We rent robotics kits to schools by the term, and they come back hard used.
We need a round classroom robotic lawnmower: a teaching model that pupils wire, program and drive, with a turning mock cutter.

1. Volume is 300 kits a year. Aim for 90 euros each for parts and making, without controller and battery.
2. It fits a storage tray of 220 x 220 x 120 mm and weighs at most 600 g, as a teacher carries several.
3. The controller is the schools' own micro:bit V2: 51.6 x 42 x 1.6 mm, a 40-way edge connector of 1.27 mm pitch, USB and battery sockets on its top edge. It comes out without tools, and its display can be read while the robot runs. Pupils reach the wiring connections beside it without opening the robot.
4. Power is one 9 V block battery, IEC 6LR61 size (48.5 x 26.5 x 17.5 mm), for at least one hour of driving. Reaching the battery takes a tool, but not a full strip-down.
5. It drives at 0.5 m/s on a level floor, turns on the spot within a 250 mm circle, and crosses the edge of our 5 mm mats.
6. It notices obstacles ahead, and a dark tape border before a wheel crosses it.
7. The cutter must not cut: no edge thinner than 0.8 mm, and at most 5 N on a finger that stops its tip.
8. One switch stops all motors. Running into walls or chair legs must neither work the switch nor hit the sensors.
9. A wheel or cutter held still does no damage and does not restart the controller.
10. It withstands a 100 N hand on the roof; a 50 N finger on the switch, on a front sensor, or down on the controller's top edge; and 20 N backward on that edge.
11. Wheels, cutter, floor contacts and motors are changed with hand tools, with no soldering or gluing on the robot.
12. Use is in dry classrooms at 10 to 35 °C.

The designer's answer:

## What the lessons ask of it

I plan for 500 g, or 4.9 N. Four cases size the robot:
- the 5 mm mat edge, for drive torque and ground clearance
- the hand on the roof, for shell and wheel bearings
- the finger in the cutter, for blade torque
- the held wheel, for the electronics

Positions are from the drum's centre. Heights are from the floor.

## Fitting a mower into a 220 mm tray

| Choice | Taken | Set aside, and why |
|---|---|---|
| Wheels | inside the drum | Outside it, two 26 mm tyres leave 220 - 52 = 168 mm. Ranger, blade, battery and switch in a row take 177 mm. |
| Steering | two wheels at different speeds | A steered axle cannot turn on the spot. |
| Third support | fixed skid | A 16 mm ball meets a 5 mm edge at 68 degrees; the skid's flank meets it at 40. |
| Blade drive | small continuous-rotation servo | A third gear motor reaches 54 mm from its output; laid along the drum, it runs into the battery bay or the front skid's boss. |
| Controller | upright in a roof opening | Lying flat, it hides the connections that pupils must reach. |

The drum is 192 mm across its front band and 186 mm across the rear. The axle lies 15 mm ahead of centre, so the tail turns on a radius of 93 + 15 = 108 mm. At 35 mm ahead, the circle would be 2 x (93 + 35) = 256 mm, which is too large. With the axle at the centre, the centre of mass would lie an estimated 7 mm behind it. The skid would carry only 4.9 x 7/81 = 0.4 N, and the robot would rock easily.

The centre of mass is an estimated 18 mm behind the axle. The rear skid, 96 mm behind the axle, carries 4.9 x 18/96 = 0.9 N, and each wheel 2.0 N. The front skid stands 6 mm clear and only catches the nose.

## Driving, and climbing the mat

- **Level floor:** with a skid friction of 0.3 and a rolling resistance of 0.03, the drag is 0.9 x 0.3 + 4.0 x 0.03 = 0.4 N, or 0.0065 N m per wheel.
- **Mat edge:** a 32.5 mm wheel on a 5 mm step has a lever of 17.3 mm. That asks 2.0 N x 17.3 mm = 0.035 N m per wheel.
- **Motor:** a stock 48:1 gear motor gives 0.078 N m stalled and 200 rpm free at 6 V. With 65 mm wheels that is 0.68 m/s free and about 0.62 m/s under the level load.

Stock motors and push-on wheels also serve the cost aim.

## Keeping a leaning hand off the motor outputs

A hand over the middle of the axle puts 50 N on each wheel. The bending lever to the weakest part of the acetal output is 18 mm. Its two-flat section has a modulus of about 10 mm³, so 50 x 18/10 = 90 MPa, against a yield of 65.

Each motor mount therefore has a cone around the wheel's 10 mm boss. The boss runs with 0.4 mm of radial play and meets the cone's 45 degree flanks after rising 0.57 mm. I estimate 59 MPa in the output then. That margin is thin, and a hand right over one wheel loads it with up to 100 N. The cone needs less play, worked out for that load and for a motor that its nub's hole lets sit 0.15 mm off centre; its bore may then need reaming.

The roof is 2 mm thick. Ribs 10 mm deep around the opening, the two long ones 4 mm thick, add about 20 g. A shell 4 mm thick throughout would add 56,000 mm² x 2 mm x 1.24 g/cm³ = 139 g and break the 600 g limit.

## A blade that a finger can stop

The servo stalls at 0.147 N m. At the 40 mm blade radius that is 3.7 N. A larger servo of 0.3 N m would give 7.5 N. The leading edges end in a 1 mm land. The 80 mm circle fits between the front skid and the battery hatch.

## Pieces at 300 a year

Moulds for shell and chassis might cost 12,000 euros, or 40 euros a kit in the first year. Printing needs none, so the large pieces are shaped for it: flat faces on the bed, sloping undersides at most overhangs, and brass inserts for screws that are undone often.

| Piece | Material | Process |
|---|---|---|
| Shell | PLA | printed roof down |
| Chassis | PETG, tougher than PLA and softening later beside warm motors | printed flat |
| Battery hatch, blade, two skids | PLA | printed solid |
| Battery pad | foam | laser-cut, self-adhesive |
| Motor shield | FR4 | etched, placed, soldered |

Gear motors, wheels, servo and horn, ranger, line sensors, switch, battery clip, connectors and fasteners are bought.

## Current, held wheels and leads

Both wheel motors and the servo stalled take (2 x 1.2 + 0.65) A x 6 V = 18 W. That is 2.3 A from the battery at 90 % efficiency. The shield limits the battery to 1.45 A by lowering the 6 V rail, and each wheel motor has a 0.5 A resettable fuse, the servo a 0.2 A one. The controller's 3.3 V comes from its own converter, so a sagging motor rail does not reach it.

The switch sits in the battery's positive lead. A 1,200 mAh battery at about 0.5 A gives 2.4 h nominally. An alkaline block holds about 0.5 Ah at light load and would not last the hour.

Motor and supply leads run through eyes on the chassis, and the sensor loom through a fork. No lead crosses a moving joint.

## Building and mending

1. Melt in the inserts and stick in the battery pad.
2. Slide each motor outward into its mount, bolt it and push its wheel on.
3. Fit servo, skids, line sensors, ranger and switch.
4. Screw on the shield and connect the leads.
5. Fit the blade with its horn, then the shell with four screws from below.
6. Insert the battery, close the hatch and plug in the controller.

The shell lifts off over the plugged-in controller. Wheels then pull off. A motor also needs the shield removed and a 5.5 mm spanner; spares come with leads soldered on.

## Check against the brief

1. **Cost:** not costed; quotes for parts and making must be added up before release. Printing, stock motors and push-on wheels serve it.
2. **Size and mass:** size met, at 192 x 190 x 105 mm. Mass isn't shown: I plan for 500 g, but shell and chassis printed solid take about 325 g, and the rest about 270 g. Their infill must be set to save weight, and the kit weighed.
3. **Controller access:** missed for the terminals' wires. The controller pulls out by hand, its lowest display row stands 75 - 70 = 5 mm above the roof, and the header plugs and terminal screws lie under a 64 x 49 mm opening. The terminals' wire entries face outward, 1.7 mm from its edge, so rewiring a motor or the battery needs the shell off. The terminals must change to a push-in type with entry and release on top. Their leads then take 2 x 4.6 = 9.2 mm to turn over and down, and the opening ends 5.5 mm from the terminals' middle, so the opening and the leads around it must be laid out anew. The header plugs' leads arch above the roof, as the terminals' leads then will, and can be snagged; the new layout must guard them.
4. **Battery:** access met, with two screws. The hour is missed until a battery is found for it, as capacity falls at this current and many such batteries are rated for less. The battery must be a type rated for 0.5 A running and 1.45 A peaks; price and capacity may suffer, and whether one of this size still holds the 0.5 Ah for the hour must be checked.
5. **Driving:** speed met by calculation, 0.62 m/s. Turning met, 216 mm. The mat is to be tested: torque suffices and the front skid clears it by 1 mm, but the tyres need a grip of about 0.83 on its edge: 0.63 for the step, the rest for the rear skid's drag. If they slip, softer tyres are needed.
6. **Sensing:** the ranger looks ahead through the front window. Whether its beam catches a chair leg ahead of the drum's sides must be measured, and a second ranger added if it doesn't. The border is missed at a slant. The line sensors look 47 mm ahead of the axle, but beyond about 40 degrees from square a wheel reaches the tape first. A second pair, on narrow boards, must look down just ahead of the tyres, 70 mm out from the middle. Their seats, close to the front shell screws, and their leads must be worked out. Driving along the border, a tyre then gets at most 81 - 70 = 11 mm onto the tape before it is seen; the tape's width must still be checked against that.
7. **Cutter:** met, with a 1 mm edge and 3.7 N at the tip. Nearer the hub the force is higher.
8. **Switch and bumps:** met for walls and chair legs, and all three motors are fed through the one switch. The rocker's raised end lies 1.5 mm inside the wall above it, and the ranger at least 8 mm behind the band. The switch sits as deep in its niche as the rear skid's screw allows. Its raised end lies 91.8 - 91.1 = 0.7 mm inside the niche's cheeks and the plate's edge, and a splayed leg, or an upright object lower than 57 mm, meets these or the wall first. With the switch 1 mm further out, the end would stand 0.3 mm proud and be touched. Something narrower than 24 mm that juts out at the rocker's height can still press it.
9. **Held wheel or cutter:** to be tested on the first board. The limiter alone would let a held servo draw its 0.65 A on and on, so its feed has its own 0.2 A resettable fuse. That carries the 0.12 A of the free blade and trips at 0.4 A. Two wheels held at once are not covered: the limiter leaves each motor about 0.9 A, and its 0.5 A fuse trips at 1 A. A smaller fuse that still carries the mat climb, or a timed cut-off, must be worked out.
10. **Loads:**
   - Roof: missed right over a wheel, until the cone's play is worked out for 100 N; elsewhere to be tested. A long rib spans 157 mm and, 4 mm thick with 35 mm of roof, has a modulus of 144 mm³. 100 N at its middle gives 3,925 N mm over 144 mm³ = 27 MPa with free ends, and PLA breaks near 50. Long ribs of 2 mm would save 8 g, but reach 51 MPa. The motor outputs' thin margin belongs to the same test.
   - Switch: met. A finger on one end of the rocker puts 46 N on the panel 2 mm from a cheek: 46 x 2 mm over 8.7 mm³ = 11 MPa, and PETG yields near 45.
   - Ranger: met. With the push on one can, the nearer post sees 37.5 x 12.8 mm over 57 mm³ = 8 MPa across the layers, where printed PETG bears some 20.
   - Controller, 50 N down: met, 50 x 8.5 mm over 23 mm³ = 19 MPa in the shield.
   - Controller, 20 N back: met, 20 x 48 mm over 14.5 mm³ = 66 MPa in the shield at the front row of socket holes, and 20 x 35 mm over 10.5 mm³ = 67 MPa in the controller's own board at its ring holes. FR4 bears over 200.
11. **Repair:** met. The rear skid, which wears most, is awkward: its screw lies under the switch, which must come out first.
12. **Climate:** met. PLA softens near 60 °C, so kits must not lie in a closed car in the sun.

A fall from a table is not covered; the upright controller would take it. Whether kits must survive one is still to be asked of the buyer.

Still missing from the model that follows, and all due before release:
- shield: terminals, protection for two held wheels
- prints: cone, roof opening, seats for the outer line sensors
- leads: those around the opening, those of the outer line sensors
- purchase: battery type, outer line sensors

design.py (build123d, millimetres) builds the pieces and their assembly, and ends with product, the parts list, where each made piece names the folder of its shop programs. Its other words: bodies: what moves as one, the first standing still; joins: how the copies of a body hold; joints: a tree, each at 0 in the pose drawn; rolls: how it runs on the floor; cables: drawn only; order: each copy with the way it comes from, and how far; show: about six seconds of the product at work; along: threaded on before the wire is fixed; yearly: how many are made in a year; spec: the ratings, loads, sizes and flows of such a product; drives: what moves each axis; tools: tool points with their payload. Part 1 of 2:

FILE: design.py
"""Round classroom robotic lawnmower with a micro:bit. It drives toward -y; +x is its left side."""

from math import copysign, cos, radians, sin, tan

from build123d import *


# Names that end in _Z are heights above the floor. Shell and chassis have their origin on the floor, under the drum's centre.

# Shell
BAND_R, REAR_R = 96.5, 93  # the front band stands proud of the rear half
STEP_ANGLES = (1.5, 5)  # ahead of the drum's centre: where the rear wall ends and where the band begins
STEP_FILLETS = (5, 10)
SKIRT_Z = 15
SHELL_H = 55
ROOF_Z = SKIRT_Z + SHELL_H
WALL = 2
ROOF_CHAMFER = 1.5
OPENING_W, OPENING_L, OPENING_Y = 64, 49, -16.5
WINDOW_W, WINDOW_H, WINDOW_R, WINDOW_Z = 51, 28, 9, 38
ROOF_RIB_X, ROOF_RIB_YS, ROOF_RIB_H = 49.5, (-44, 12), 10
LONG_RIB_T = 4  # of the two ribs that run the length of the roof
LUG_R, LUG_W, LUG_H, LUG_ANGLES = 85, 9, 11, (45, 135, 225, 315)

# Fits and holes in the prints
PLAY = 0.3
LEAD_IN, EDGE_BREAK = 0.5, 0.4
GRIP = 0.04  # by which push-on sockets and sprung contacts are drawn into what they hold
M3_CLEAR, M2_CLEAR = 3.4, 2.4
INSERT_D, INSERT_L, INSERT_HOLE_L = 4, 5, 8
PILOT_22, PILOT_29 = 1.9, 2.5  # for thread-forming screws

# Chassis
PLATE_T = 4
PLATE_Z = SKIRT_Z + PLATE_T
AXLE_Y, AXLE_Z = -15, 32.5  # the axle lies ahead of the centre of mass, so the robot rests on its rear skid
MOUNT_X, MOUNT_T, MOUNT_Y, MOUNT_TOP_Z = 49, 4, (-13, 27), 46.5  # the wall between motor and wheel; y from the axle
GUARD_D, GUARD_L = 15, 5  # its cone round the wheel's boss: it catches the wheel under a hand's weight, before the motor's output yields
GUARD_PLAY, GUARD_CROWN = 0.4, 6  # the cone's bore is a teardrop; its flat crown, the only face printed on supports, lies this far above the axle
HEAD_ROOM_D, HEAD_ROOM_L = 6.2, 2.4
ARCH_X, ARCH_L = MOUNT_X + MOUNT_T, 65
NUT_AF, NUT_T, NUT_H = 5.5, 2.4, 4  # ISO 10511 M3
POST_D, GUSSET_L = 8, 20
FRAME_T = 2.4  # the webs that tie both motor mounts, the front posts and the battery bay into one frame
EYE_Y, EYE_Z, EYE_D, EYE_W, EYE_T = 20, 52, 6, 10, 6  # cable eyes that lean in from the side webs
EYE_X = ARCH_X - EYE_W / 2
FORK_X, FORK_Y, FORK_Z, FORK_GAP, FORK_PRONG, FORK_T = 32, -38, 47, 5.5, 3, 6  # cable fork for the sensor loom

# Gear motor: TT type, 48:1
GEARBOX_W, GEARBOX_H, GEARBOX_Y = 18.8, 22.4, (-11, 26)
MOTOR_X = MOUNT_X - GEARBOX_W / 2
MOTOR_BOLT_Y, MOTOR_BOLT_PITCH = 20.5, 17.5
NUB_Y, NUB_D, NUB_H = 11, 4, 2
OUTPUT_D, OUTPUT_AF, OUTPUT_L = 5.3, 3.66, 9
CAN_D, CAN_AF, COLLAR_AF = 20, 15, 17
COLLAR_END, CAN_END, CAP_END, MOTOR_END = 37, 47, 52, 54
TAG_OUT, TAG_Y, TAG_PITCH = 9.3, 49.5, 11
SEAM = 0.3

# Wheel: the stock 65 x 26 wheel of the TT motor, whose socket has that motor's two-flat section
TRACK = 136
TYRE_R, WHEEL_W, TYRE_WALL = AXLE_Z, 26, 2.5
TREADS, TREAD_DEPTH = 18, 1
RIM_R, RIM_WALL, RIM_BAND = 25, 1.6, 0.9
SPOKES, WEB_T, RIB_T, RIB_H = 5, 2, 1.5, 8
BOSS_D, BOSS_L, NAVE_D = 10, 17, 19
BOSS_SOCKET_L = MOUNT_X + OUTPUT_L - (TRACK / 2 - BOSS_L)  # the motor's output stops on the socket's floor

# Blade drive: FS90R-size servo, shaft down
SERVO_Z = 24  # the face on which its ears lie
SERVO_W, SERVO_L, SERVO_H, SERVO_OFFSET, SERVO_PLAY = 12.5, 23.2, 22, 5.7, 0.4
EAR_T, EAR_L, EAR_PITCH = 2.5, 32.6, 28
CASE_DROP, TOWER_DROP, SPLINE_DROP, HORN_DROP = 4, 8.3, 11.5, 13
SPLINE_D, SPLINE_TEETH = 4.8, 21
HORN_L, HORN_HUB_D, HORN_TIP_D, HORN_T, HORN_PITCH, HORN_HOLE = 32, 7, 4.4, 2, 20, 1.7
SERVO_LEAD_Z = SERVO_Z + 14.5
BLADE_D, BLADE_W, BLADE_T, BLADE_LAND, BLADE_EDGE_L = 80, 16, 4, 1, 19
BLADE_Z = SERVO_Z - HORN_DROP - BLADE_T

# Skids
SKID_D, SKID_CONE_H, SKID_BOSS_Z = 14, 3, 22.6
FOOT_D, FOOT_TIP_R, FOOT_RAMP, FOOT_RIM_Z = 18, 8, 40, 6.5  # the foot's flank rides up the edge of a 5 mm mat
SKIDS = ((81, 0), (-57, 6))  # y, and height off the floor: the front one only catches the nose, and clears a 5 mm mat or an 8 degree ramp

# Battery bay for an IEC 6LR61-size (PP3) battery
CELL_L, CELL_W, CELL_H, STUD_H, STUD_PITCH = 48.5, 26.5, 17.5, 2.5, 12.7
CLIP_T, CLIP_H = 4, 13
BAY_Y, BAY_WALL, BAY_LIP = 56, 1.6, 3  # bay and hatch lie outside the blade's circle
BAY_L, BAY_W = CELL_L + CLIP_T + 2 * PLAY, CELL_W + 2 * PLAY
HATCH_T, HATCH_LAP, HATCH_PAD, HATCH_PITCH, HATCH_BOSS_Z = 2, 2, 1, 70, 21
CELL_Z = SKIRT_Z + HATCH_PAD + CELL_H / 2
FOAM_L, FOAM_W, FOAM_T, FOAM_R, FOAM_SQUEEZE = 22, 18, 10, 2, 3.3  # the standard's thinnest battery still squeezes it by 1.3
BAY_ROOF_Z = CELL_Z + CELL_H / 2 + FOAM_T - FOAM_SQUEEZE
BAY_TOP_Z = BAY_ROOF_Z + WALL
FINGER_D, FINGER_TOP_Z = 16, 26
CLIP_X = (CELL_L - CLIP_T) / 2

# Rocker switch in its standard 19.2 x 13 cut-out
PANEL_Y, PANEL_W, PANEL_T, PANEL_TOP_Z, NICHE_Y = 86, 28, 2, 57, 91.8  # the panel just clears the rear skid's screw; the rocker stays inside the niche
SWITCH_Z, SWITCH_CUT, SWITCH_TAG_PITCH, SWITCH_DEPTH = 47, (19.2, 13), 7, 17.1

# Motor shield
PCB_T = 1.6
SHIELD_W, SHIELD_L, SHIELD_Y, SHIELD_Z = 60, 48, -17, 56
POST_Z = SHIELD_Z - PCB_T
SHIELD_HOLE_D, SHIELD_HOLES = 3.2, [(x, y) for y in (-7, -37) for x in (-16, 16)]
TERMINAL_X, TERMINAL_PITCH, TERMINAL_DEPTH, TERMINAL_H, ENTRY_H = 26.5, 5, 7.6, 10, 3.5
MOTOR_TERMINAL_Y, SUPPLY_TERMINAL_Y = -14, -27.5
PIN_PITCH, PIN_W, STRIP_H, PLUG_H = 2.54, 0.64, 2.5, 14
HEADER_ROWS = [-13 - row * PIN_PITCH for row in range(3)]  # signal, supply, ground
SERVO_COLUMNS = [-19.5 + n * PIN_PITCH for n in range(8)]
SENSOR_COLUMNS = [14 + n * PIN_PITCH for n in range(5)]
EDGE_L, EDGE_W, EDGE_H, EDGE_SLOT = 56.5, 8.4, 12, 6  # 2 x 40-way, 1.27 mm micro:bit edge socket
EDGE_Y, EDGE_WAYS, EDGE_PITCH = 1.5, 40, 1.27  # the shell lifts off over the plugged-in micro:bit
EDGE_ROW_PITCH, EDGE_TAIL_W, EDGE_TAIL_L, EDGE_HOLE_D = 2.54, 0.3, 3, 0.65  # its tails are soldered through the board

# micro:bit V2
BIT_W, BIT_H, BIT_R = 51.6, 42, 3
BIT_Z = SHIELD_Z + EDGE_H - EDGE_SLOT
RING_XS, RING_H, RING_D, RING_HOLE = (-21.6, -11.4, 0, 11.4, 21.6), 7, 5.4, 4
LED_PITCH, LED_H = 4, 21
LIT = [(-1, 1), (1, 1), (-2, -1), (2, -1), (-1, -2), (0, -2), (1, -2)]
BUTTON_X, BUTTON_H, TOUCH_H, MICROPHONE_X = 20, 21, 35, 9.5
BUTTON_LEGS, USB_LEGS = (4.5, 7.6), ((3.8, 41), (2.5, 39))  # pitches round a button; x and height of each pair of the socket's

# Ultrasonic ranger and line sensors, with Grove 4-way 2.0 mm sockets
RANGER_Y, RANGER_W, RANGER_H, RANGER_HOLE_PITCH, RANGER_POST = -74, 50, 25, 44, 7  # board and posts
TRANSDUCER_D, TRANSDUCER_L, TRANSDUCER_PITCH, TRANSDUCER_BORE = 16, 12, 22, 13
GROVE_W, GROVE_T, GROVE_H, GROVE_PLUG_OUT, GROVE_PITCH = 10, 5, 6, 2, 2
RANGER_SOCKET_Z = 30  # its closed end; it opens downward
LINE_X, LINE_Y, LINE_W, LINE_L, LINE_LUG_D = 22, -55, 20, 22, 6
OPTIC_Y, LINE_SOCKET_Y, OPTIC_LEADS = -7, 8, (5.5, 2.54)  # from the board's centre
TRIMMER_X, TRIMMER_W = -3, 3.6
LINE_Z, LINE_BOSS_Z = 16.8, 23.2  # the boards lie sunk in the plate, above the front skid's reach

# Leads
POWER_D, SIGNAL_D = 1.4, 1.1
BEND_RATIO = 3.3
ARCH_RUN, ARCH_R = 5, 12  # of a wire from its header plug to its crest; the radius on which it then falls

UP = (Align.CENTER, Align.CENTER, Align.MIN)
DOWN = (Align.CENTER, Align.CENTER, Align.MAX)
SIDES = (1, -1)


def level(z):
    return Plane.XY.offset(z)


def across(y):
    """The upright plane at y, with sketch axes x and z. It looks forward."""
    return Plane.XZ.offset(-y)


def facing(origin, z_dir, x_dir=None):
    return Location(Plane(origin=origin, x_dir=x_dir, z_dir=z_dir))


def drum_outline(inset=0):
    """The drum from above: rear half, front band and the two blended steps between them."""
    rear_end, band_end = STEP_ANGLES
    with BuildSketch(mode=Mode.PRIVATE) as outline:
        with BuildLine():
            rear = CenterArc((0, 0), REAR_R, -rear_end, 180 + 2 * rear_end)
            band = CenterArc((0, 0), BAND_R, 180 + band_end, 180 - 2 * band_end)
            Line(rear @ 1, band @ 0)
            Line(band @ 1, rear @ 0)
        make_face()
        for end_y, radius in zip(((rear @ 0).Y, (band @ 0).Y), STEP_FILLETS):
            fillet([v for v in outline.vertices() if abs(v.Y - end_y) < 0.01], radius)
        if inset:
            offset(amount=-inset)
    return outline.sketch


def two_flats(diameter, across_flats):
    """A circle with two flats that face along x."""
    with BuildSketch(mode=Mode.PRIVATE) as section:
        Circle(diameter / 2)
        Rectangle(across_flats, diameter + 1, mode=Mode.INTERSECT)
    return section.sketch


def horn_outline(grow=0):
    tip_x, hub_r, tip_r = (HORN_L - HORN_TIP_D) / 2, HORN_HUB_D / 2 + grow, HORN_TIP_D / 2 + grow
    with BuildSketch(mode=Mode.PRIVATE) as outline:
        Polygon((-tip_x, -tip_r), (0, 0.2 - hub_r), (tip_x, -tip_r), (tip_x, tip_r), (0, hub_r - 0.2), (-tip_x, tip_r), align=None)
        Circle(hub_r)
        with GridLocations(2 * tip_x, 0, 2, 1):
            Circle(tip_r)
    return outline.sketch


def line_sensor_outline(grow=0):
    with BuildSketch(mode=Mode.PRIVATE) as outline:
        RectangleRounded(LINE_W + 2 * grow, LINE_L + 2 * grow, 1)
        SlotCenterToCenter(LINE_W, LINE_LUG_D + 2 * grow)
        fillet(outline.vertices().filter_by(lambda v: abs(abs(v.X) - LINE_W / 2 - grow) < 0.01 and abs(v.Y) < LINE_LUG_D), 1)
    return outline.sketch


def spline_outline():
    corners = [Vector(SPLINE_D / 2 - 0.25 * (n % 2), 0).rotate(Axis.Z, 180 * n / SPLINE_TEETH) for n in range(2 * SPLINE_TEETH)]
    with BuildSketch(mode=Mode.PRIVATE) as outline:
        Polygon(*corners, align=None)
    return outline.sketch


def terminal_poles(ways, y=0):
    return [y + ((ways - 1) / 2 - n) * TERMINAL_PITCH for n in range(ways)]


# ---------------------------------------------------------------- printed pieces


def make_shell():
    with BuildPart() as shell:
        extrude(level(SKIRT_Z) * drum_outline(), SHELL_H, dir=(0, 0, 1))
        chamfer(shell.edges().group_by(Axis.Z)[-1], ROOF_CHAMFER)
        with BuildPart(mode=Mode.SUBTRACT) as room:
            extrude(level(SKIRT_Z) * drum_outline(WALL), SHELL_H - WALL, dir=(0, 0, 1))
            chamfer(room.edges().group_by(Axis.Z)[-1], ROOF_CHAMFER)
            # ribs round the opening carry a hand that leans on the roof
            with BuildSketch(level(ROOF_Z - WALL)):
                with GridLocations(2 * ROOF_RIB_X, 0, 2, 1):
                    Rectangle(LONG_RIB_T, 2 * BAND_R)
                with Locations(*[(0, y) for y in ROOF_RIB_YS]):
                    Rectangle(2 * ROOF_RIB_X, WALL)
            extrude(amount=-ROOF_RIB_H, mode=Mode.SUBTRACT)
            # four lugs grow out of the wall and stand on the chassis plate
            for angle in LUG_ANGLES:
                with BuildSketch(Plane.XZ.rotated((0, 0, angle))):
                    nose, top = LUG_R - LUG_W / 2, PLATE_Z + LUG_H
                    Polygon((nose, PLATE_Z), (BAND_R, PLATE_Z), (BAND_R, top + 1.5 * (BAND_R - nose)), (nose, top), align=None)
                extrude(amount=LUG_W / 2, both=True, mode=Mode.SUBTRACT)
        skirt = shell.faces().sort_by(Axis.Z)[0]
        chamfer(skirt.inner_wires()[0].edges(), LEAD_IN)
        with Locations(*[facing(p, (0, 0, -1)) for p in lug_places(PLATE_Z)]):
            CounterSinkHole(INSERT_D / 2, INSERT_D / 2 + PLAY, INSERT_HOLE_L, 90)
        # opening over the shield
        with BuildSketch(level(ROOF_Z)):
            with Locations((0, OPENING_Y)):
                Rectangle(OPENING_W, OPENING_L)
        extrude(amount=-WALL, mode=Mode.SUBTRACT)
        # window for the ranger
        with BuildSketch(across(-BAND_R)):
            with Locations((0, WINDOW_Z)):
                RectangleRounded(WINDOW_W, WINDOW_H, WINDOW_R)
        extrude(amount=-5 * WALL, mode=Mode.SUBTRACT)
        # notch that the switch's niche fills
        with BuildSketch(across(REAR_R)):
            with Locations((0, 0)):
                Rectangle(PANEL_W + 2 * PLAY, 2 * (PANEL_TOP_Z + PLAY))
        extrude(amount=3 * WALL, mode=Mode.SUBTRACT)
    return shell.part


def lug_places(z):
    return [(LUG_R * cos(radians(a)), LUG_R * sin(radians(a)), z) for a in LUG_ANGLES]


def make_chassis():
    line_screws = [(side * LINE_X + lug * LINE_W / 2, LINE_Y) for side in SIDES for lug in SIDES]
    hatch_screws = [(side * HATCH_PITCH / 2, BAY_Y) for side in SIDES]
    with BuildPart() as chassis:
        # plate: it follows the shell's inside, which centres and clocks the shell
        extrude(level(SKIRT_Z) * drum_outline(WALL + PLAY), PLATE_T, dir=(0, 0, 1))
        chamfer(chassis.edges().group_by(Axis.Z)[-1], LEAD_IN)
        with BuildSketch(level(SKIRT_Z)):
            with Locations((0, AXLE_Y)):
                with GridLocations(2 * ARCH_X + BAND_R, 0, 2, 1):
                    RectangleRounded(BAND_R, ARCH_L, 4)
        extrude(amount=PLATE_T, mode=Mode.SUBTRACT)

        # frame of webs round the motors, with a cable eye on each side
        front_y, rear_y = SHIELD_HOLES[-1][1] - FRAME_T / 2, BAY_Y - BAY_W / 2
        with BuildSketch(level(PLATE_Z)):
            with Locations((0, (front_y + rear_y) / 2)):
                RectangleRounded(2 * ARCH_X, rear_y - front_y, 2 * FRAME_T)
                RectangleRounded(2 * (ARCH_X - FRAME_T), rear_y - front_y - 2 * FRAME_T, FRAME_T, mode=Mode.SUBTRACT)
        extrude(amount=AXLE_Z - PLATE_Z)
        with BuildSketch(across(EYE_Y)):
            stem_x, (lean_x, lean_z) = ARCH_X - FRAME_T, (v - EYE_W / 2 * sin(radians(45)) for v in (EYE_X, EYE_Z))
            Polygon((stem_x, AXLE_Z), (ARCH_X, AXLE_Z), (ARCH_X, EYE_Z), (lean_x, lean_z), (stem_x, lean_z + lean_x - stem_x), align=None)
            with Locations((EYE_X, EYE_Z)):
                Circle(EYE_W / 2)
                Circle(EYE_D / 2, mode=Mode.SUBTRACT)
            mirror(about=Plane.YZ)
        extrude(amount=EYE_T / 2, both=True)

        # motor mounts: the motor slides on from inside, its nub into a hole, and the wheel's boss runs free in the cone
        guard_r = BOSS_D / 2 + GUARD_PLAY
        for side in SIDES:
            with BuildSketch(Plane.YZ.offset(side * MOUNT_X)) as mount:
                with Locations((AXLE_Y + MOUNT_Y[0], PLATE_Z)):
                    Rectangle(MOUNT_Y[1] - MOUNT_Y[0], MOUNT_TOP_Z - PLATE_Z, align=Align.MIN)
                fillet(mount.vertices().group_by(Axis.Y)[-1], 2)
            extrude(amount=side * MOUNT_T)
            with Locations(facing((side * ARCH_X, AXLE_Y, AXLE_Z), (side, 0, 0))):
                Cone(GUARD_D / 2 + GUARD_L, GUARD_D / 2, GUARD_L, align=UP)
            with Locations(facing((side * (ARCH_X + GUARD_L), AXLE_Y, AXLE_Z), (side, 0, 0))):
                CounterSinkHole(guard_r, guard_r + EDGE_BREAK, GUARD_L + MOUNT_T, 90)
            with BuildSketch(Plane.YZ.offset(side * MOUNT_X)):
                flank = guard_r * sin(radians(45))
                with Locations((AXLE_Y, AXLE_Z + flank)):
                    Trapezoid(2 * flank, GUARD_CROWN - flank, 45, align=(Align.CENTER, Align.MIN))
            extrude(amount=side * (MOUNT_T + GUARD_L), mode=Mode.SUBTRACT)
            with Locations(*[facing((side * ARCH_X, BOLT_Y, z), (side, 0, 0)) for bolt_side, z in BOLTS if bolt_side == side]):
                CounterBoreHole(M3_CLEAR / 2, HEAD_ROOM_D / 2, HEAD_ROOM_L, MOUNT_T)
            with Locations(facing((side * MOUNT_X, AXLE_Y + NUB_Y, AXLE_Z), (-side, 0, 0))):
                CounterSinkHole((NUB_D + PLAY) / 2, (NUB_D + PLAY) / 2 + LEAD_IN, NUB_H + PLAY, 90)
            # two shelves under the gearbox
            with BuildSketch(level(PLATE_Z)):
                with Locations((side * MOTOR_X, AXLE_Y - 5), (side * MOTOR_X, AXLE_Y + 14)):
                    Rectangle(GEARBOX_W, 3)
            extrude(amount=AXLE_Z - GEARBOX_H / 2 - PLAY - PLATE_Z)

        # shield posts; a gusset stands behind each rear one
        for x, y in SHIELD_HOLES[:2]:
            with BuildSketch(Plane.YZ.offset(x)):
                Polygon((y, PLATE_Z), (y + GUSSET_L, PLATE_Z), (y, POST_Z), align=None)
            extrude(amount=FRAME_T / 2, both=True)
        with BuildSketch(level(PLATE_Z)):
            with Locations(*SHIELD_HOLES):
                Circle(POST_D / 2)
        extrude(amount=POST_Z - PLATE_Z)
        with Locations(*[(x, y, POST_Z) for x, y in SHIELD_HOLES]):
            CounterSinkHole(INSERT_D / 2, INSERT_D / 2 + PLAY, INSERT_HOLE_L, 90)

        # servo seat
        with BuildSketch(level(PLATE_Z)):
            with Locations((0, SERVO_OFFSET)):
                RectangleRounded(SERVO_W + 5, EAR_L + 3, 2)
        extrude(amount=SERVO_Z - PLATE_Z)
        with BuildSketch(level(SERVO_Z)):
            with Locations((0, SERVO_OFFSET)):
                Rectangle(SERVO_W + SERVO_PLAY, SERVO_L + SERVO_PLAY)
                with GridLocations(0, EAR_PITCH, 1, 2):
                    Circle(PILOT_22 / 2)
        extrude(amount=SKIRT_Z - SERVO_Z, mode=Mode.SUBTRACT)
        mouth = chassis.edges(Select.LAST).filter_by(Axis.Y).group_by(Axis.Z)[-1]
        chamfer(mouth, LEAD_IN)

        # battery bay: open below, with sloping lips under the roof that carries the foam pad
        lip_z = CELL_Z + CELL_H / 2 - 1
        with BuildSketch(level(PLATE_Z)):
            with Locations((0, BAY_Y)):
                RectangleRounded(BAY_L + 2 * BAY_WALL, BAY_W + 2 * BAY_WALL, BAY_WALL)
        extrude(amount=BAY_TOP_Z - PLATE_Z)
        with BuildSketch(Plane.YZ):
            half = [(BAY_W / 2 + LEAD_IN, SKIRT_Z), (BAY_W / 2, SKIRT_Z + LEAD_IN), (BAY_W / 2, lip_z), (BAY_W / 2 - BAY_LIP, lip_z + BAY_LIP), (BAY_W / 2 - BAY_LIP, BAY_TOP_Z)]
            Polygon(*[(BAY_Y + y, z) for y, z in half], *[(BAY_Y - y, z) for y, z in reversed(half)], align=None)
        extrude(amount=BAY_L / 2, both=True, mode=Mode.SUBTRACT)
        with Locations((0, BAY_Y, BAY_ROOF_Z)):
            Box(FOAM_L + WALL, BAY_W, BAY_TOP_Z - BAY_ROOF_Z, align=UP)
        # notch for a fingertip
        with Locations((0, BAY_Y - BAY_W / 2, SKIRT_Z)):
            Cylinder(FINGER_D / 2, FINGER_TOP_Z - SKIRT_Z, align=UP, mode=Mode.SUBTRACT)
        with Locations(*[(x, y, PLATE_Z) for x, y in hatch_screws]):
            Cylinder(LUG_W / 2, HATCH_BOSS_Z - PLATE_Z, align=UP)
        with Locations(*[facing((x, y, SKIRT_Z), (0, 0, -1)) for x, y in hatch_screws]):
            CounterSinkHole(INSERT_D / 2, INSERT_D / 2 + PLAY, HATCH_BOSS_Z - SKIRT_Z, 90)

        with BuildSketch(level(SKIRT_Z)):
            with Locations((0, NICHE_Y)):
                Rectangle(PANEL_W, 4 * PANEL_T, align=(Align.CENTER, Align.MAX))
        extrude(amount=PLATE_T)
        with BuildSketch(across(PANEL_Y)):
            with Locations((0, PLATE_Z)):
                Rectangle(PANEL_W, PANEL_TOP_Z - PLATE_Z, align=(Align.CENTER, Align.MIN))
            with Locations((0, SWITCH_Z)):
                Rectangle(*SWITCH_CUT, mode=Mode.SUBTRACT)
        extrude(amount=PANEL_T)
        for side in SIDES:
            with BuildSketch(Plane.YZ.offset(side * PANEL_W / 2)):
                bay_end = BAY_Y + BAY_W / 2 + BAY_WALL
                Polygon((bay_end, PLATE_Z), (NICHE_Y, PLATE_Z), (NICHE_Y, PANEL_TOP_Z), (PANEL_Y - PANEL_T, PANEL_TOP_Z), (bay_end, BAY_TOP_Z), align=None)
            extrude(amount=-side * WALL)

        # ranger posts, with a ledge under the board's edge
        back_y, ledge_z = RANGER_Y + PCB_T, WINDOW_Z - RANGER_H / 2 - PLAY
        for side in SIDES:
            with BuildSketch(Plane.YZ.offset(side * RANGER_HOLE_PITCH / 2)):
                Polygon((RANGER_Y - 1, PLATE_Z), (back_y + RANGER_POST, PLATE_Z), (back_y + RANGER_POST, WINDOW_Z + 5),
                        (back_y, WINDOW_Z + 5), (back_y, ledge_z), (RANGER_Y - 1, ledge_z), align=None)
            extrude(amount=RANGER_POST / 2, both=True)
            with Locations(facing((side * RANGER_HOLE_PITCH / 2, back_y, WINDOW_Z), (0, -1, 0))):
                Hole(PILOT_22 / 2, RANGER_POST)

        with BuildSketch(level(PLATE_Z)):  # room for the bend of its lead
            with Locations((0, RANGER_Y + 1.5)):
                RectangleRounded(GROVE_W, 9, 1)
        extrude(amount=1.4 - PLATE_T, mode=Mode.SUBTRACT)

        # line sensors: two bosses each, a window for the socket and the soldered leads, and a recess for the board
        with Locations(*[(x, y, PLATE_Z) for x, y in line_screws]):
            Cylinder(LINE_LUG_D / 2, LINE_BOSS_Z - PLATE_Z, align=UP)
        with BuildSketch(level(SKIRT_Z)):
            with Locations(*line_screws):
                Circle(PILOT_22 / 2)
            with Locations(*[(side * LINE_X, LINE_Y + 0.7) for side in SIDES]):
                RectangleRounded(GROVE_W + 2, LINE_L - 1, 1)
        extrude(amount=LINE_BOSS_Z - SKIRT_Z, mode=Mode.SUBTRACT)
        for side in SIDES:
            extrude(Pos(side * LINE_X, LINE_Y, SKIRT_Z) * line_sensor_outline(PLAY), LINE_Z - SKIRT_Z, dir=(0, 0, 1), mode=Mode.SUBTRACT)

        # conical seats that centre the skids; the front one lies at the end of a bore
        for y, lift in SKIDS:
            seat_r, seat_z, top = SKID_D / 2 + PLAY, SKIRT_Z + lift - PLAY, SKID_BOSS_Z + lift
            with Locations((0, y, PLATE_Z)):
                Cylinder(SKID_D / 2 + (PLAY + WALL if lift else 0), top - PLATE_Z, align=UP)
            with BuildSketch(across(y)):
                Polygon((0, 0), (seat_r, 0), (seat_r, seat_z), (M3_CLEAR / 2, seat_z + seat_r - M3_CLEAR / 2), (M3_CLEAR / 2, top), (0, top), align=None)
            revolve(axis=Axis((0, y, 0), (0, 0, 1)), mode=Mode.SUBTRACT)

        # cable fork
        with BuildSketch(across(FORK_Y)):
            with Locations((FORK_X, PLATE_Z)):
                Rectangle(FORK_GAP + 2 * FORK_PRONG, FORK_Z + FORK_GAP - PLATE_Z, align=(Align.CENTER, Align.MIN))
            with Locations((FORK_X, FORK_Z + FORK_GAP)):
                RectangleRounded(FORK_GAP, 3 * FORK_GAP, 1, mode=Mode.SUBTRACT)
        extrude(amount=FORK_T / 2, both=True)

        with Locations(*lug_places(PLATE_Z)):
            Hole(M3_CLEAR / 2, PLATE_T)
    return chassis.part


def make_hatch():
    with BuildPart() as hatch:
        with BuildSketch():
            RectangleRounded(BAY_L + 2 * HATCH_LAP, BAY_W + 2 * HATCH_LAP, 3)
            SlotCenterToCenter(HATCH_PITCH, LUG_W + 2)
            with GridLocations(HATCH_PITCH, 0, 2, 1):
                Circle(M3_CLEAR / 2, mode=Mode.SUBTRACT)
        extrude(amount=HATCH_T)
        chamfer(hatch.faces().sort_by(Axis.Z)[0].outer_wire().edges(), EDGE_BREAK)
        # the pad enters the bay and carries the battery
        with BuildSketch(level(HATCH_T)):
            RectangleRounded(BAY_L - 2 * PLAY, BAY_W - 2 * PLAY, 1)
        extrude(amount=HATCH_PAD)
        chamfer(hatch.edges().group_by(Axis.Z)[-1], EDGE_BREAK)
    return hatch.part


def make_battery_pad():
    """Foam, at its free thickness. It presses the battery onto the hatch, and pushes it out of the bay when the hatch is off."""
    with BuildPart() as pad:
        with BuildSketch():
            RectangleRounded(FOAM_L, FOAM_W, FOAM_R)
        extrude(amount=FOAM_T)
    return pad.part


def make_skid():
    r, foot, top, ramp = SKID_D / 2, FOOT_D / 2, SKIRT_Z + SKID_CONE_H, radians(FOOT_RAMP)
    tip_r, tip_z = FOOT_TIP_R * sin(ramp), FOOT_TIP_R * (1 - cos(ramp))
    with BuildPart() as skid:
        with BuildSketch(Plane.XZ):
            with BuildLine():
                RadiusArc((0, 0), (tip_r, tip_z), -FOOT_TIP_R)
                Polyline((tip_r, tip_z), (foot, tip_z + (foot - tip_r) * tan(ramp)), (foot, FOOT_RIM_Z), (r, FOOT_RIM_Z + foot - r),
                         (r, SKIRT_Z), (r - SKID_CONE_H, top), (0, top), (0, 0))
            make_face()
        revolve(axis=Axis.Z)
        with Locations((0, 0, top)):
            Hole(PILOT_29 / 2, 11)
    return skid.part


def make_blade():
    with BuildPart() as blade:
        with BuildSketch() as bar:
            Circle(BLADE_D / 2)
            Rectangle(BLADE_D + 1, BLADE_W, mode=Mode.INTERSECT)
            fillet(bar.vertices().filter_by(lambda v: abs(v.Y) > 1), 2)
        extrude(amount=BLADE_T)
        # leading edges, bevelled to a blunt land
        for angle in (0, 180):
            with BuildSketch(Plane.YZ.rotated((0, 0, angle)).offset(BLADE_D / 2)):
                Polygon((BLADE_W / 2, BLADE_LAND), (BLADE_W / 2, BLADE_T), (BLADE_W / 2 - 6, BLADE_T), align=None)
            extrude(amount=-BLADE_EDGE_L, mode=Mode.SUBTRACT)
        # a rim round the servo horn keys the blade to it
        with BuildSketch(level(BLADE_T)):
            SlotOverall(HORN_L + 6, HORN_HUB_D + 5)
        extrude(amount=HORN_T - LEAD_IN)
        extrude(level(BLADE_T) * horn_outline(SERVO_PLAY / 2), HORN_T, dir=(0, 0, 1), mode=Mode.SUBTRACT)
        # one screw draws blade and horn onto the spline
        with Locations((0, 0, BLADE_T)):
            Hole(M2_CLEAR / 2, BLADE_T)
    return blade.part


# ---------------------------------------------------------------- bought: wheel (+z is its outer side)


def make_hub():
    edge, band, inner = WHEEL_W / 2, WHEEL_W / 2 - TYRE_WALL, RIM_R - RIM_WALL
    with BuildPart() as hub:
        # rim, whose raised band lies between the tyre's beads; web and boss
        with BuildSketch(Plane.XZ):
            half = [(RIM_R + RIM_BAND, band), (RIM_R, band), (RIM_R, edge), (inner, edge)]
            Polygon(*half, *[(r, -z) for r, z in reversed(half)], align=None)
            Polygon((1, WEB_T), (1, -BOSS_L), (BOSS_D / 2, -BOSS_L), (BOSS_D / 2, 0), (RIM_R, 0), (RIM_R, WEB_T), align=None)
        revolve(axis=Axis.Z)
        # windows between the spokes
        with BuildSketch() as windows:
            Circle(inner - 1)
            Circle(NAVE_D / 2, mode=Mode.SUBTRACT)
            with PolarLocations(0, SPOKES):
                Polygon((0, -5.5), (inner, -2.2), (inner, 2.2), (0, 5.5), align=None, mode=Mode.SUBTRACT)
            fillet(windows.vertices(), 1)
        extrude(amount=WEB_T, mode=Mode.SUBTRACT)
        # a rib behind each spoke
        with BuildSketch():
            with PolarLocations((inner + BOSS_D / 2) / 2, SPOKES):
                Rectangle(inner - BOSS_D / 2 + 1, RIB_T)
        extrude(amount=-RIB_H)
        extrude(level(-BOSS_L) * two_flats(OUTPUT_D - GRIP, OUTPUT_AF - GRIP), BOSS_SOCKET_L, dir=(0, 0, 1), mode=Mode.SUBTRACT)
        chamfer(hub.faces().sort_by(Axis.Z)[0].inner_wires()[0].edges(), EDGE_BREAK)
    return hub.part


def make_tyre():
    with BuildPart() as tyre:
        Cylinder(TYRE_R, WHEEL_W)
        fillet(tyre.edges().filter_by(GeomType.CIRCLE), 4)
        with BuildPart(mode=Mode.SUBTRACT) as room:
            Cylinder(TYRE_R - TYRE_WALL, WHEEL_W - 2 * TYRE_WALL)
            fillet(room.edges().filter_by(GeomType.CIRCLE), 2)
            Cylinder(RIM_R, WHEEL_W)
        # staggered tread notches, which widen toward the shoulders
        for side in SIDES:
            for n in range(TREADS):
                with BuildSketch(Plane.YZ.rotated((0, 0, (n + side / 4) * 360 / TREADS)).offset(TYRE_R - TREAD_DEPTH)):
                    Polygon((-0.8, side), (0.8, side), (2.5, side * WHEEL_W / 2), (-2.5, side * WHEEL_W / 2), align=None)
        extrude(amount=TREAD_DEPTH + 1, mode=Mode.SUBTRACT)
    return tyre.part


# ---------------------------------------------------------------- circuit board, bare


def header_places(columns):
    return [(x, y) for y in HEADER_ROWS for x in columns]


def terminal_places():
    return [(-TERMINAL_X, y) for y in terminal_poles(4, MOTOR_TERMINAL_Y)] + [(TERMINAL_X, y) for y in terminal_poles(2, SUPPLY_TERMINAL_Y)]


def tail_places(y=0):
    """The edge socket's tails: the front row, then the rear row."""
    return [((n - (EDGE_WAYS - 1) / 2) * EDGE_PITCH, y + row * EDGE_ROW_PITCH / 2) for row in (-1, 1) for n in range(EDGE_WAYS)]


def make_shield():
    """Its origin is on the drum's axis."""
    with BuildPart() as shield:
        with BuildSketch():
            with Locations((0, SHIELD_Y)):
                RectangleRounded(SHIELD_W, SHIELD_L, 3)
            with Locations(*SHIELD_HOLES):
                Circle(SHIELD_HOLE_D / 2, mode=Mode.SUBTRACT)
            with Locations(*header_places(SERVO_COLUMNS + SENSOR_COLUMNS)):
                Circle(0.5, mode=Mode.SUBTRACT)
            with Locations(*terminal_places()):
                Circle(0.65, mode=Mode.SUBTRACT)
            with Locations(*tail_places(EDGE_Y)):
                Circle(EDGE_HOLE_D / 2, mode=Mode.SUBTRACT)
        extrude(amount=PCB_T)
    return shield.part


# ---------------------------------------------------------------- bought: gear motor (output along x, can toward +y)


def make_gearbox():
    with BuildPart() as case:
        with BuildSketch(Plane.YZ) as side:
            with Locations((GEARBOX_Y[0], 0)):
                Rectangle(GEARBOX_Y[1] - GEARBOX_Y[0], GEARBOX_H, align=(Align.MIN, Align.CENTER))
            fillet(side.vertices().group_by(Axis.X)[0], 4)
            Circle(OUTPUT_D / 2 + 0.05, mode=Mode.SUBTRACT)
            with Locations((MOTOR_BOLT_Y, 0)):
                with GridLocations(0, MOTOR_BOLT_PITCH, 1, 2):
                    Circle(1.6, mode=Mode.SUBTRACT)
        extrude(amount=GEARBOX_W / 2, both=True)
        extrude(across(GEARBOX_Y[1]) * two_flats(GEARBOX_H, COLLAR_AF), COLLAR_END - GEARBOX_Y[1], dir=(0, 1, 0))
        # seam between the case's halves
        with BuildSketch(Plane.YZ):
            with Locations((GEARBOX_Y[0], 0)):
                Rectangle(2 * COLLAR_END, GEARBOX_H, align=(Align.MIN, Align.CENTER))
            with Locations((GEARBOX_Y[0] + SEAM, 0)):
                RectangleRounded(2 * COLLAR_END, GEARBOX_H - 2 * SEAM, 4 - SEAM, align=(Align.MIN, Align.CENTER), mode=Mode.SUBTRACT)
        extrude(amount=SEAM / 2, both=True, mode=Mode.SUBTRACT)
        with BuildSketch(Plane.YZ):
            with Locations((GEARBOX_Y[0] - 2.5, 0)):
                Rectangle(5 + 2 * SEAM, 5)
                Circle(1.3, mode=Mode.SUBTRACT)
        extrude(amount=1.3, both=True)
        with Locations(facing((-GEARBOX_W / 2, NUB_Y, 0), (-1, 0, 0))):
            Cylinder(NUB_D / 2, NUB_H, align=UP)
    return case.part


def make_motor_can():
    with BuildPart() as can:
        extrude(across(COLLAR_END) * two_flats(CAN_D, CAN_AF), CAN_END - COLLAR_END, dir=(0, 1, 0))
    return can.part


def make_motor_cap():
    with BuildPart() as cap:
        extrude(across(CAN_END) * two_flats(CAN_D, CAN_AF), CAP_END - CAN_END, dir=(0, 1, 0))
        fillet(cap.edges().group_by(Axis.Y)[-1], 1)
        with Locations(facing((0, CAP_END, 0), (0, 1, 0))):
            Cylinder(5, MOTOR_END - CAP_END, align=UP)
        with Locations(*[(CAN_AF / 2, TAG_Y, k * TAG_PITCH / 2) for k in SIDES]):
            Box(3, 0.4, 2, align=(Align.MIN, Align.MAX, Align.CENTER))
    return cap.part


def make_motor_strap():
    t = 0.7
    with BuildPart() as strap:
        with BuildSketch():
            with Locations((0, GEARBOX_Y[1] + 2)):
                length = MOTOR_END - GEARBOX_Y[1] - 2
                RectangleRounded(COLLAR_AF + 2 * t, 2 * (length + t), 3 + t)
                RectangleRounded(COLLAR_AF, 2 * length, 3, mode=Mode.SUBTRACT)
                Rectangle(GEARBOX_H, 2 * length, align=(Align.CENTER, Align.MAX), mode=Mode.SUBTRACT)
        extrude(amount=3, both=True)
    return strap.part


def make_motor_output():
    with BuildPart() as output:
        Cylinder(OUTPUT_D / 2, GEARBOX_W + 2 * OUTPUT_L, rotation=(0, 90, 0))
        with BuildSketch(Plane.XZ):
            with GridLocations(GEARBOX_W + OUTPUT_L + 2, OUTPUT_AF + 2, 2, 2):
                Rectangle(OUTPUT_L, 2)
        extrude(amount=OUTPUT_D, both=True, mode=Mode.SUBTRACT)
    return output.part


# ---------------------------------------------------------------- bought: servo (origin on its axis, level with the ears' seat)


def make_servo():
    with BuildPart() as servo:
        with BuildSketch(level(-CASE_DROP)):
            with Locations((0, SERVO_OFFSET)):
                RectangleRounded(SERVO_W, SERVO_L, 0.8)
        extrude(amount=SERVO_H)
        with BuildSketch():
            with Locations((0, SERVO_OFFSET)):
                RectangleRounded(SERVO_W, EAR_L, 1)
                with GridLocations(0, EAR_PITCH, 1, 2):
                    Circle(M2_CLEAR / 2, mode=Mode.SUBTRACT)
        extrude(amount=EAR_T)
        with BuildSketch(level(-CASE_DROP)):
            Circle(5.7)
            with Locations((0, 6)):
                Circle(2.8)
            Circle(SPLINE_D / 2 + 0.05, mode=Mode.SUBTRACT)
        extrude(amount=CASE_DROP - TOWER_DROP)
    return servo.part


def make_servo_output():
    with BuildPart() as output:
        with Locations((0, 0, -TOWER_DROP)):
            Cylinder(SPLINE_D / 2, TOWER_DROP - CASE_DROP - 0.1, align=UP)
        extrude(level(-TOWER_DROP) * spline_outline(), SPLINE_DROP - TOWER_DROP, dir=(0, 0, -1))
        with Locations((0, 0, -SPLINE_DROP)):
            Cylinder(1, 5.5, align=UP, mode=Mode.SUBTRACT)
    return output.part


def make_horn():
    hub_h = HORN_DROP - TOWER_DROP - 0.5
    with BuildPart() as horn:
        extrude(level(-HORN_DROP) * horn_outline(), HORN_T, dir=(0, 0, 1))
        with Locations((0, 0, -HORN_DROP)):
            Cylinder(HORN_HUB_D / 2, hub_h, align=UP)
            Cylinder(1.1, hub_h, align=UP, mode=Mode.SUBTRACT)
            with GridLocations(HORN_PITCH, 0, 2, 1):
                Cylinder(HORN_HOLE / 2, HORN_T, align=UP, mode=Mode.SUBTRACT)
        extrude(level(-SPLINE_DROP) * spline_outline(), hub_h, dir=(0, 0, 1), mode=Mode.SUBTRACT)
    return horn.part


# ---------------------------------------------------------------- bought: micro:bit (origin at the foot of its front face)


def make_controller():
    with BuildPart() as bit:
        with BuildSketch(Plane.XZ) as outline:
            Rectangle(BIT_W, BIT_H, align=(Align.CENTER, Align.MIN))
            fillet(outline.vertices().group_by(Axis.Y)[-1], BIT_R)
            fillet(outline.vertices().group_by(Axis.Y)[0], 1)
            with Locations(*[(x, RING_H) for x in RING_XS]):
                Circle(RING_D / 2, mode=Mode.SUBTRACT)
            with Locations(*[(x, -1.5) for x in RING_XS]):
                Circle(2.4, mode=Mode.SUBTRACT)
            with Locations((MICROPHONE_X, TOUCH_H)):
                Circle(0.5, mode=Mode.SUBTRACT)
        extrude(amount=-PCB_T)
        # reset button
        with Locations((-9, PCB_T, BIT_H - 3.5)):
            Box(6, 3.5, 6, align=(Align.CENTER, Align.MIN, Align.CENTER))
        # speaker, processor and interface chip
        with BuildSketch(across(PCB_T)):
            with Locations((0, LED_H + 1)):
                Rectangle(11, 11, rotation=45)
        extrude(amount=-3)
        with BuildSketch(across(PCB_T)):
            with Locations((15, 25), (-17, 25)):
                Rectangle(7, 7)
        extrude(amount=-1)
    return bit.part


def make_led():
    with BuildPart() as led:
        Box(1, 0.6, 1.8, align=(Align.CENTER, Align.MAX, Align.CENTER))
    return led.part


def make_ring():
    with BuildPart() as ring:
        with BuildSketch(Plane.XZ):
            Circle(RING_D / 2)
            Circle(RING_HOLE / 2, mode=Mode.SUBTRACT)
        extrude(amount=-PCB_T)
    return ring.part


def make_touch_pad():
    with BuildPart() as pad:
        with BuildSketch(Plane.XZ):
            SlotOverall(9, 5.4)
            SlotOverall(7, 3.4, mode=Mode.SUBTRACT)
        extrude(amount=0.15)
    return pad.part


def make_button():
    with BuildPart() as button:
        with BuildSketch(Plane.XZ):
            RectangleRounded(6, 6, 0.4)
        extrude(amount=3.2)
        with BuildSketch(Plane.XZ):
            Circle(1.9)
        extrude(amount=4.3)
    return button.part


def make_button_frame():
    with BuildPart() as frame:
        with BuildSketch(across(-3.2)):
            RectangleRounded(6, 6, 0.4)
            Circle(1.9, mode=Mode.SUBTRACT)
        extrude(amount=0.3)
    return frame.part


def make_leg():
    """The soldered end of a button's or the USB socket's leg."""
    with BuildPart() as leg:
        with BuildSketch(Plane.XZ):
            SlotOverall(1.4, 1, rotation=90)
        extrude(amount=0.5)
        fillet(leg.edges().group_by(Axis.Y)[0], 0.3)
    return leg.part


def make_usb_socket():
    """Micro-USB B. It stands on y = 0 and opens upward at z = 0."""
    with BuildPart() as socket:
        with BuildSketch():
            Polygon((-2.9, 0), (2.9, 0), (3.75, 1), (3.75, 2.6), (-3.75, 2.6), (-3.75, 1), align=None)
        extrude(amount=-5.5)
        offset(amount=-0.3, openings=socket.faces().sort_by(Axis.Z)[-1], kind=Kind.INTERSECTION)
        with Locations((0, 1.6, -1)):
            Box(5, 0.6, 4.3, align=DOWN)
    return socket.part


def make_battery_socket():
    """JST PH, 2 ways. It stands on y = 0 and opens upward at z = 0."""
    with BuildPart() as socket:
        with Locations((0, 2.5, 0)):
            Box(8, 5, 7, align=DOWN)
            Box(6, 3.6, 5, align=DOWN, mode=Mode.SUBTRACT)
    return socket.part


# ---------------------------------------------------------------- bought: connectors (origin on the board's face)


def make_edge_socket():
    with BuildPart() as socket:
        Box(EDGE_L, EDGE_W, EDGE_H, align=UP)
        chamfer(socket.edges().group_by(Axis.Z)[-1], LEAD_IN)
        with Locations((0, 0, EDGE_H)):
            Box(BIT_W + 0.4, PCB_T - GRIP, EDGE_SLOT, align=DOWN, mode=Mode.SUBTRACT)
        chamfer(socket.faces().sort_by(Axis.Z)[-1].inner_wires()[0].edges(), LEAD_IN)
        with BuildSketch():
            with Locations(*tail_places()):
                Rectangle(EDGE_TAIL_W, EDGE_TAIL_W)
        extrude(amount=-EDGE_TAIL_L)
    return socket.part


def make_terminal(ways):
    """Screw terminal of 5 mm pitch; the wires enter from +x."""
    d = TERMINAL_DEPTH / 2
    with BuildPart() as terminal:
        with BuildSketch(Plane.XZ):
            Polygon((-d, 0), (d, 0), (d, 6), (2.4, TERMINAL_H), (-2.6, TERMINAL_H), (-d, 7), align=None)
        extrude(amount=ways * TERMINAL_PITCH / 2, both=True)
        for y in terminal_poles(ways):
            with Locations((0, y, TERMINAL_H - 3)):
                Cylinder(1.8, 1.7, align=UP, mode=Mode.SUBTRACT)
                Cylinder(1.55, 3, align=UP, mode=Mode.SUBTRACT)
            with Locations((d, y, ENTRY_H)):
                Box(6, 3, 3, mode=Mode.SUBTRACT)
            with Locations((0, y, 0)):
                Cylinder(0.5, 3.5, align=DOWN)
    return terminal.part


def make_terminal_screw():
    with BuildPart() as screw:
        Cylinder(1.7, 1.6, align=UP)
        with Locations((0, 0, 1.6)):
            Box(4, 0.6, 0.7, align=DOWN, mode=Mode.SUBTRACT)
    return screw.part


def make_strip(ways):
    with BuildPart() as strip:
        with BuildSketch():
            Rectangle(ways * PIN_PITCH, PIN_PITCH)
            with GridLocations(PIN_PITCH, 0, ways, 1):
                Rectangle(PIN_W, PIN_W, mode=Mode.SUBTRACT)
        extrude(amount=STRIP_H)
    return strip.part


def make_pin():
    with BuildPart() as pin:
        with Locations((0, 0, -3)):
            Box(PIN_W, PIN_W, 11.5, align=UP)
    return pin.part


def make_header_plug(ways):
    """Female pins in a 2.54 mm housing."""
    with BuildPart() as plug:
        Box(PIN_PITCH - 0.1, ways * PIN_PITCH, PLUG_H, align=UP)
        with GridLocations(0, PIN_PITCH, 1, ways):
            Box(PIN_W - GRIP, PIN_W - GRIP, 7, align=UP, mode=Mode.SUBTRACT)
    return plug.part


def make_grove_socket(upright=True):
    """It opens toward +z; the slot in its side keys the plug. It stands on its board, or lies on it with its tails behind it."""
    with BuildPart() as socket:
        Box(GROVE_W, GROVE_T, GROVE_H, align=UP)
        with Locations((0, 0, 1.5)):
            Box(GROVE_W - 1.4, GROVE_T - 1.4, GROVE_H, align=UP, mode=Mode.SUBTRACT)
            Box(3, GROVE_T, GROVE_H, align=(Align.CENTER, Align.MIN, Align.MIN), mode=Mode.SUBTRACT)
        if upright:
            with GridLocations(GROVE_PITCH, 0, 4, 1):
                Cylinder(0.3, 3, align=DOWN)
        else:
            with Locations((0, GROVE_T / 2, 0)):
                with GridLocations(GROVE_PITCH, 0, 4, 1):
                    Box(0.6, 0.6, 4, align=(Align.CENTER, Align.MAX, Align.MAX))
    return socket.part


def make_grove_plug():
    with BuildPart() as plug:
        with Locations((0, 0, 1.5)):
            Box(GROVE_W - 1.4 + GRIP, GROVE_T - 1.4 + GRIP, GROVE_H - 1.5, align=UP)
            Box(2.8, GROVE_T / 2, GROVE_H - 1.5, align=(Align.CENTER, Align.MIN, Align.MIN))
        with Locations((0, 0, GROVE_H)):
            Box(GROVE_W - 0.4, GROVE_T - 0.6, GROVE_PLUG_OUT, align=UP)
    return plug.part


# ---------------------------------------------------------------- bought: sensors


def make_ranger():
    with BuildPart() as ranger:
        with BuildSketch(Plane.XZ):
            RectangleRounded(RANGER_W, RANGER_H, 2)
            with GridLocations(RANGER_HOLE_PITCH, 0, 2, 1):
                Circle(M2_CLEAR / 2, mode=Mode.SUBTRACT)
        extrude(amount=-PCB_T)
        # driver, amplifier and controller chips
        with BuildSketch(across(PCB_T)):
            with GridLocations(11, 0, 3, 1):
                Rectangle(4, 9)
        extrude(amount=-1.5)
    return ranger.part


def make_transducer():
    """40 kHz can with its cone; it looks along +z."""
    with BuildPart() as can:
        Cylinder(TRANSDUCER_D / 2, TRANSDUCER_L, align=UP)
        fillet(can.edges().group_by(Axis.Z)[-1], 0.5)
        with Locations((0, 0, 3)):
            Cylinder(TRANSDUCER_BORE / 2, TRANSDUCER_L, align=UP, mode=Mode.SUBTRACT)
        with BuildSketch(Plane.XZ):
            Polygon((0, 3), (1.5, 3), (1.5, 5.5), (3.5, 7.3), (3.5, 7.5), (0, 6.5), align=None)
        revolve(axis=Axis.Z)
    return can.part


def make_transducer_liner():
    with BuildPart() as liner:
        with BuildSketch(Plane.XZ):
            r = TRANSDUCER_BORE / 2
            Polygon((1.5, 3), (r, 3), (r, TRANSDUCER_L - 0.2), (r - 0.3, TRANSDUCER_L - 0.2), (r - 0.3, 4), (1.5, 4), align=None)
        revolve(axis=Axis.Z)
    return liner.part


def make_line_sensor():
    """Grove line finder; its parts face +z."""
    with BuildPart() as board:
        with BuildSketch():
            add(line_sensor_outline())
            with GridLocations(LINE_W, 0, 2, 1):
                Circle(M2_CLEAR / 2, mode=Mode.SUBTRACT)
            with Locations((0, OPTIC_Y)):
                with GridLocations(*OPTIC_LEADS, 2, 2):
                    Circle(0.5, mode=Mode.SUBTRACT)
            with Locations((0, LINE_SOCKET_Y)):
                with GridLocations(GROVE_PITCH, 0, 4, 1):
                    Circle(0.4, mode=Mode.SUBTRACT)
        extrude(amount=PCB_T)
        # threshold trimmer and comparator
        with Locations((TRIMMER_X, 0, PCB_T)):
            Box(TRIMMER_W, TRIMMER_W, 0.6, align=UP)
            Cylinder(1.5, 1.2, align=UP)
        with Locations((-TRIMMER_X, 0, PCB_T)):
            Box(1.6, 2.9, 1.1, align=UP)
    return board.part


def make_optic():
    """TCRT5000 reflective pair; it looks along +z."""
    with BuildPart() as optic:
        Box(10.2, 5.8, 5.2, align=UP)
        Box(1, 5.8, 7, align=UP)
        with GridLocations(4.4, 0, 2, 1):
            Cylinder(1.45, 6.8, align=UP)
        fillet(optic.edges().filter_by(GeomType.CIRCLE).group_by(Axis.Z)[-1], 1.2)
        with GridLocations(*OPTIC_LEADS, 2, 2):
            Box(0.5, 0.5, 3, align=DOWN)
    return optic.part


# ---------------------------------------------------------------- bought: supply


def make_battery():
    """Its studs end at x = 0."""
    with BuildPart() as battery:
        with BuildSketch(Plane.YZ.offset(-STUD_H)):
            RectangleRounded(CELL_W, CELL_H, 2)
        extrude(amount=STUD_H - CELL_L)
        with BuildSketch(Plane.YZ):
            with Locations((STUD_PITCH / 2, 0)):
                Circle(2.85)
            with Locations((-STUD_PITCH / 2, 0)):
                RegularPolygon(4.2, 6)
                Circle(2.85, mode=Mode.SUBTRACT)
        extrude(amount=-STUD_H)
    return battery.part


def make_battery_clip():
    with BuildPart() as clip:
        with BuildSketch(Plane.YZ):
            SlotOverall(CELL_W - 0.5, CLIP_H)
        extrude(amount=CLIP_T)
        with BuildSketch(Plane.YZ):
            with Locations((-STUD_PITCH / 2, 0)):
                Circle(2.85 + GRIP / 2)
            with Locations((STUD_PITCH / 2, 0)):
                RegularPolygon(4.2, 6)
                Circle(2.85 - GRIP / 2, mode=Mode.SUBTRACT)
        extrude(amount=0.3 - STUD_H)
    return clip.part

def make_switch():
    with BuildPart() as switch:
        Box(21, 15, 2, align=UP)
        Box(19, 12.7, 11, align=DOWN)
        with GridLocations(SWITCH_TAG_PITCH, 0, 2, 1):
            Box(0.8, 4.8, SWITCH_DEPTH, align=DOWN)
        with BuildSketch(Plane.XZ):
            Polygon((-8.3, 2), (8.3, 2), (8.3, 5.1), (0, 3.4), (-8.3, 3.1), align=None)
        extrude(amount=5, both=True)
        # snap wings behind the panel
        with BuildSketch(Plane.XZ):
            Polygon((-9.5, -7), (9.5, -7), (10.1, -PANEL_T), (-10.1, -PANEL_T), align=None)
        extrude(amount=2.5, both=True)
    return switch.part


# ---------------------------------------------------------------- bought: fasteners


def make_screw(d, length, head_d, head_h, tip_d, tip_l):
    """Pan head with a cross recess."""
    with BuildPart() as screw:
        with BuildSketch(Plane.XZ):
            with BuildLine():
                Polyline((0.29 * head_d, head_h), (0, head_h), (0, -length), (tip_d / 2, -length), (d / 2, tip_l - length), (d / 2, 0), (head_d / 2, 0), (head_d / 2, 0.45 * head_h))
                SagittaArc((head_d / 2, 0.45 * head_h), (0.29 * head_d, head_h), -0.1 * head_h)
            make_face()
        revolve(axis=Axis.Z)
        with Locations((0, 0, head_h)):
            for turn in (0, 90):
                Box(0.5 * head_d, 0.2 * d, 0.55 * head_h, rotation=(0, 0, turn), align=DOWN, mode=Mode.SUBTRACT)
    return screw.part


def make_m3(length):
    return make_screw(3, length, 5.6, 2.4, 2.3, 0.36)


def make_nut():
    with BuildPart() as nut:
        with BuildSketch():
            RegularPolygon(NUT_AF / 2, 6, major_radius=False)
            Circle(1.5, mode=Mode.SUBTRACT)
        extrude(amount=NUT_T)
        # collar with the nylon ring
        with BuildSketch(Plane.XZ):
            Polygon((1.5, NUT_T), (2.6, NUT_T), (2.2, NUT_H), (1.5, NUT_H), align=None)
        revolve(axis=Axis.Z)
    return nut.part


def make_insert():
    with BuildPart() as insert:
        Cylinder(INSERT_D / 2, INSERT_L, align=DOWN)
        Hole(1.5)
    return insert.part


# ---------------------------------------------------------------- places

ABOVE, BELOW, FRONT, REAR = (0, 0, 1), (0, 0, -1), (0, -1, 0), (0, 1, 0)
MOTORS = [Location((side * MOTOR_X, AXLE_Y, AXLE_Z), (0, 90 + 90 * side, 0)) for side in SIDES]  # left, right; each nub faces its wheel
WHEELS = [facing((side * TRACK / 2, AXLE_Y, AXLE_Z), (side, 0, 0), ABOVE) for side in SIDES]
BOLT_Y, BOLTS = AXLE_Y + MOTOR_BOLT_Y, [(side, AXLE_Z + k * MOTOR_BOLT_PITCH / 2) for side in SIDES for k in SIDES]
SERVO = Pos(Z=SERVO_Z)
BIT = Pos(0, EDGE_Y - PCB_T / 2, BIT_Z)
RANGER = Pos(0, RANGER_Y, WINDOW_Z)
TRANSDUCERS = [RANGER * facing((side * TRANSDUCER_PITCH / 2, 0, 0), FRONT) for side in SIDES]
RANGER_SOCKET = Location((0, RANGER_Y - GROVE_T / 2, RANGER_SOCKET_Z), (0, 180, 0))
LINE_BOARDS = [Location((side * LINE_X, LINE_Y, LINE_Z), (0, 180, 0)) for side in SIDES]
LINE_SOCKETS = [Pos(side * LINE_X, LINE_Y + LINE_SOCKET_Y, LINE_Z) for side in SIDES]
BATTERY = Pos(CLIP_X, BAY_Y, CELL_Z)
PLUG_COLUMNS = [SERVO_COLUMNS[0], SENSOR_COLUMNS[0]]  # three ways: the servo; the left line sensor with the loom's supply
SIGNAL_COLUMNS = SENSOR_COLUMNS[1:3]  # one way: the right line sensor; the ranger
MATRIX = [(column, row) for row in range(-2, 3) for column in range(-2, 3)]
LEGS = [*[(side * BUTTON_X + i * BUTTON_LEGS[0] / 2, BUTTON_H + k * BUTTON_LEGS[1] / 2) for side in SIDES for i in SIDES for k in SIDES],
        *[(side * x, height) for x, height in USB_LEGS for side in SIDES]]


def strip_place(columns, row):
    return Pos((columns[0] + columns[-1]) / 2, HEADER_ROWS[row], SHIELD_Z)


def led_place(column, row):
    return BIT * Pos(column * LED_PITCH, 0, LED_H + row * LED_PITCH)


if __name__ == "__main__":
    gearbox, can, cap, strap, output = make_gearbox(), make_motor_can(), make_motor_cap(), make_motor_strap(), make_motor_output()
    hub, tyre, skid, line_sensor = make_hub(), make_tyre(), make_skid(), make_line_sensor()
    led, ring, button, button_frame, leg = make_led(), make_ring(), make_button(), make_button_frame(), make_leg()
    long_strip, short_strip, pin = make_strip(len(SERVO_COLUMNS)), make_strip(len(SENSOR_COLUMNS)), make_pin()
    header_plug, signal_plug = make_header_plug(3), make_header_plug(1)
    terminal_screw, grove_socket, grove_plug = make_terminal_screw(), make_grove_socket(), make_grove_plug()
    transducer, liner, optic = make_transducer(), make_transducer_liner(), make_optic()
    m3x6, m3x10, m3x30 = make_m3(6), make_m3(10), make_m3(30)
    small_screw, servo_screw = (make_screw(2.2, length, 4.2, 1.83, 0.4, 1.76) for length in (6.5, 9.5))
    skid_screw = make_screw(2.9, 13, 5.5, 2.41, 0.6, 2.32)
    nut, insert = make_nut(), make_insert()
    assembly = Compound(children=[
        Location() * make_chassis(),  # Chassis-1
        Location() * make_shell(),  # Shell-1
        *[facing(p, BELOW) * insert for p in lug_places(PLATE_Z)],  # Insert
        *[Pos(x, y, POST_Z) * insert for x, y in SHIELD_HOLES],  # Insert
        *[facing((side * HATCH_PITCH / 2, BAY_Y, SKIRT_Z), BELOW) * insert for side in SIDES],  # Insert
        *[facing(p, BELOW) * m3x10 for p in lug_places(SKIRT_Z)],  # Shell screw
        *[place * gearbox for place in MOTORS],  # Gear motor
        *[place * can for place in MOTORS],  # Gear motor can
        *[place * cap for place in MOTORS],  # Gear motor cap
        *[place * strap for place in MOTORS],  # Gear motor strap
        *[place * output for place in MOTORS],  # Gear motor output
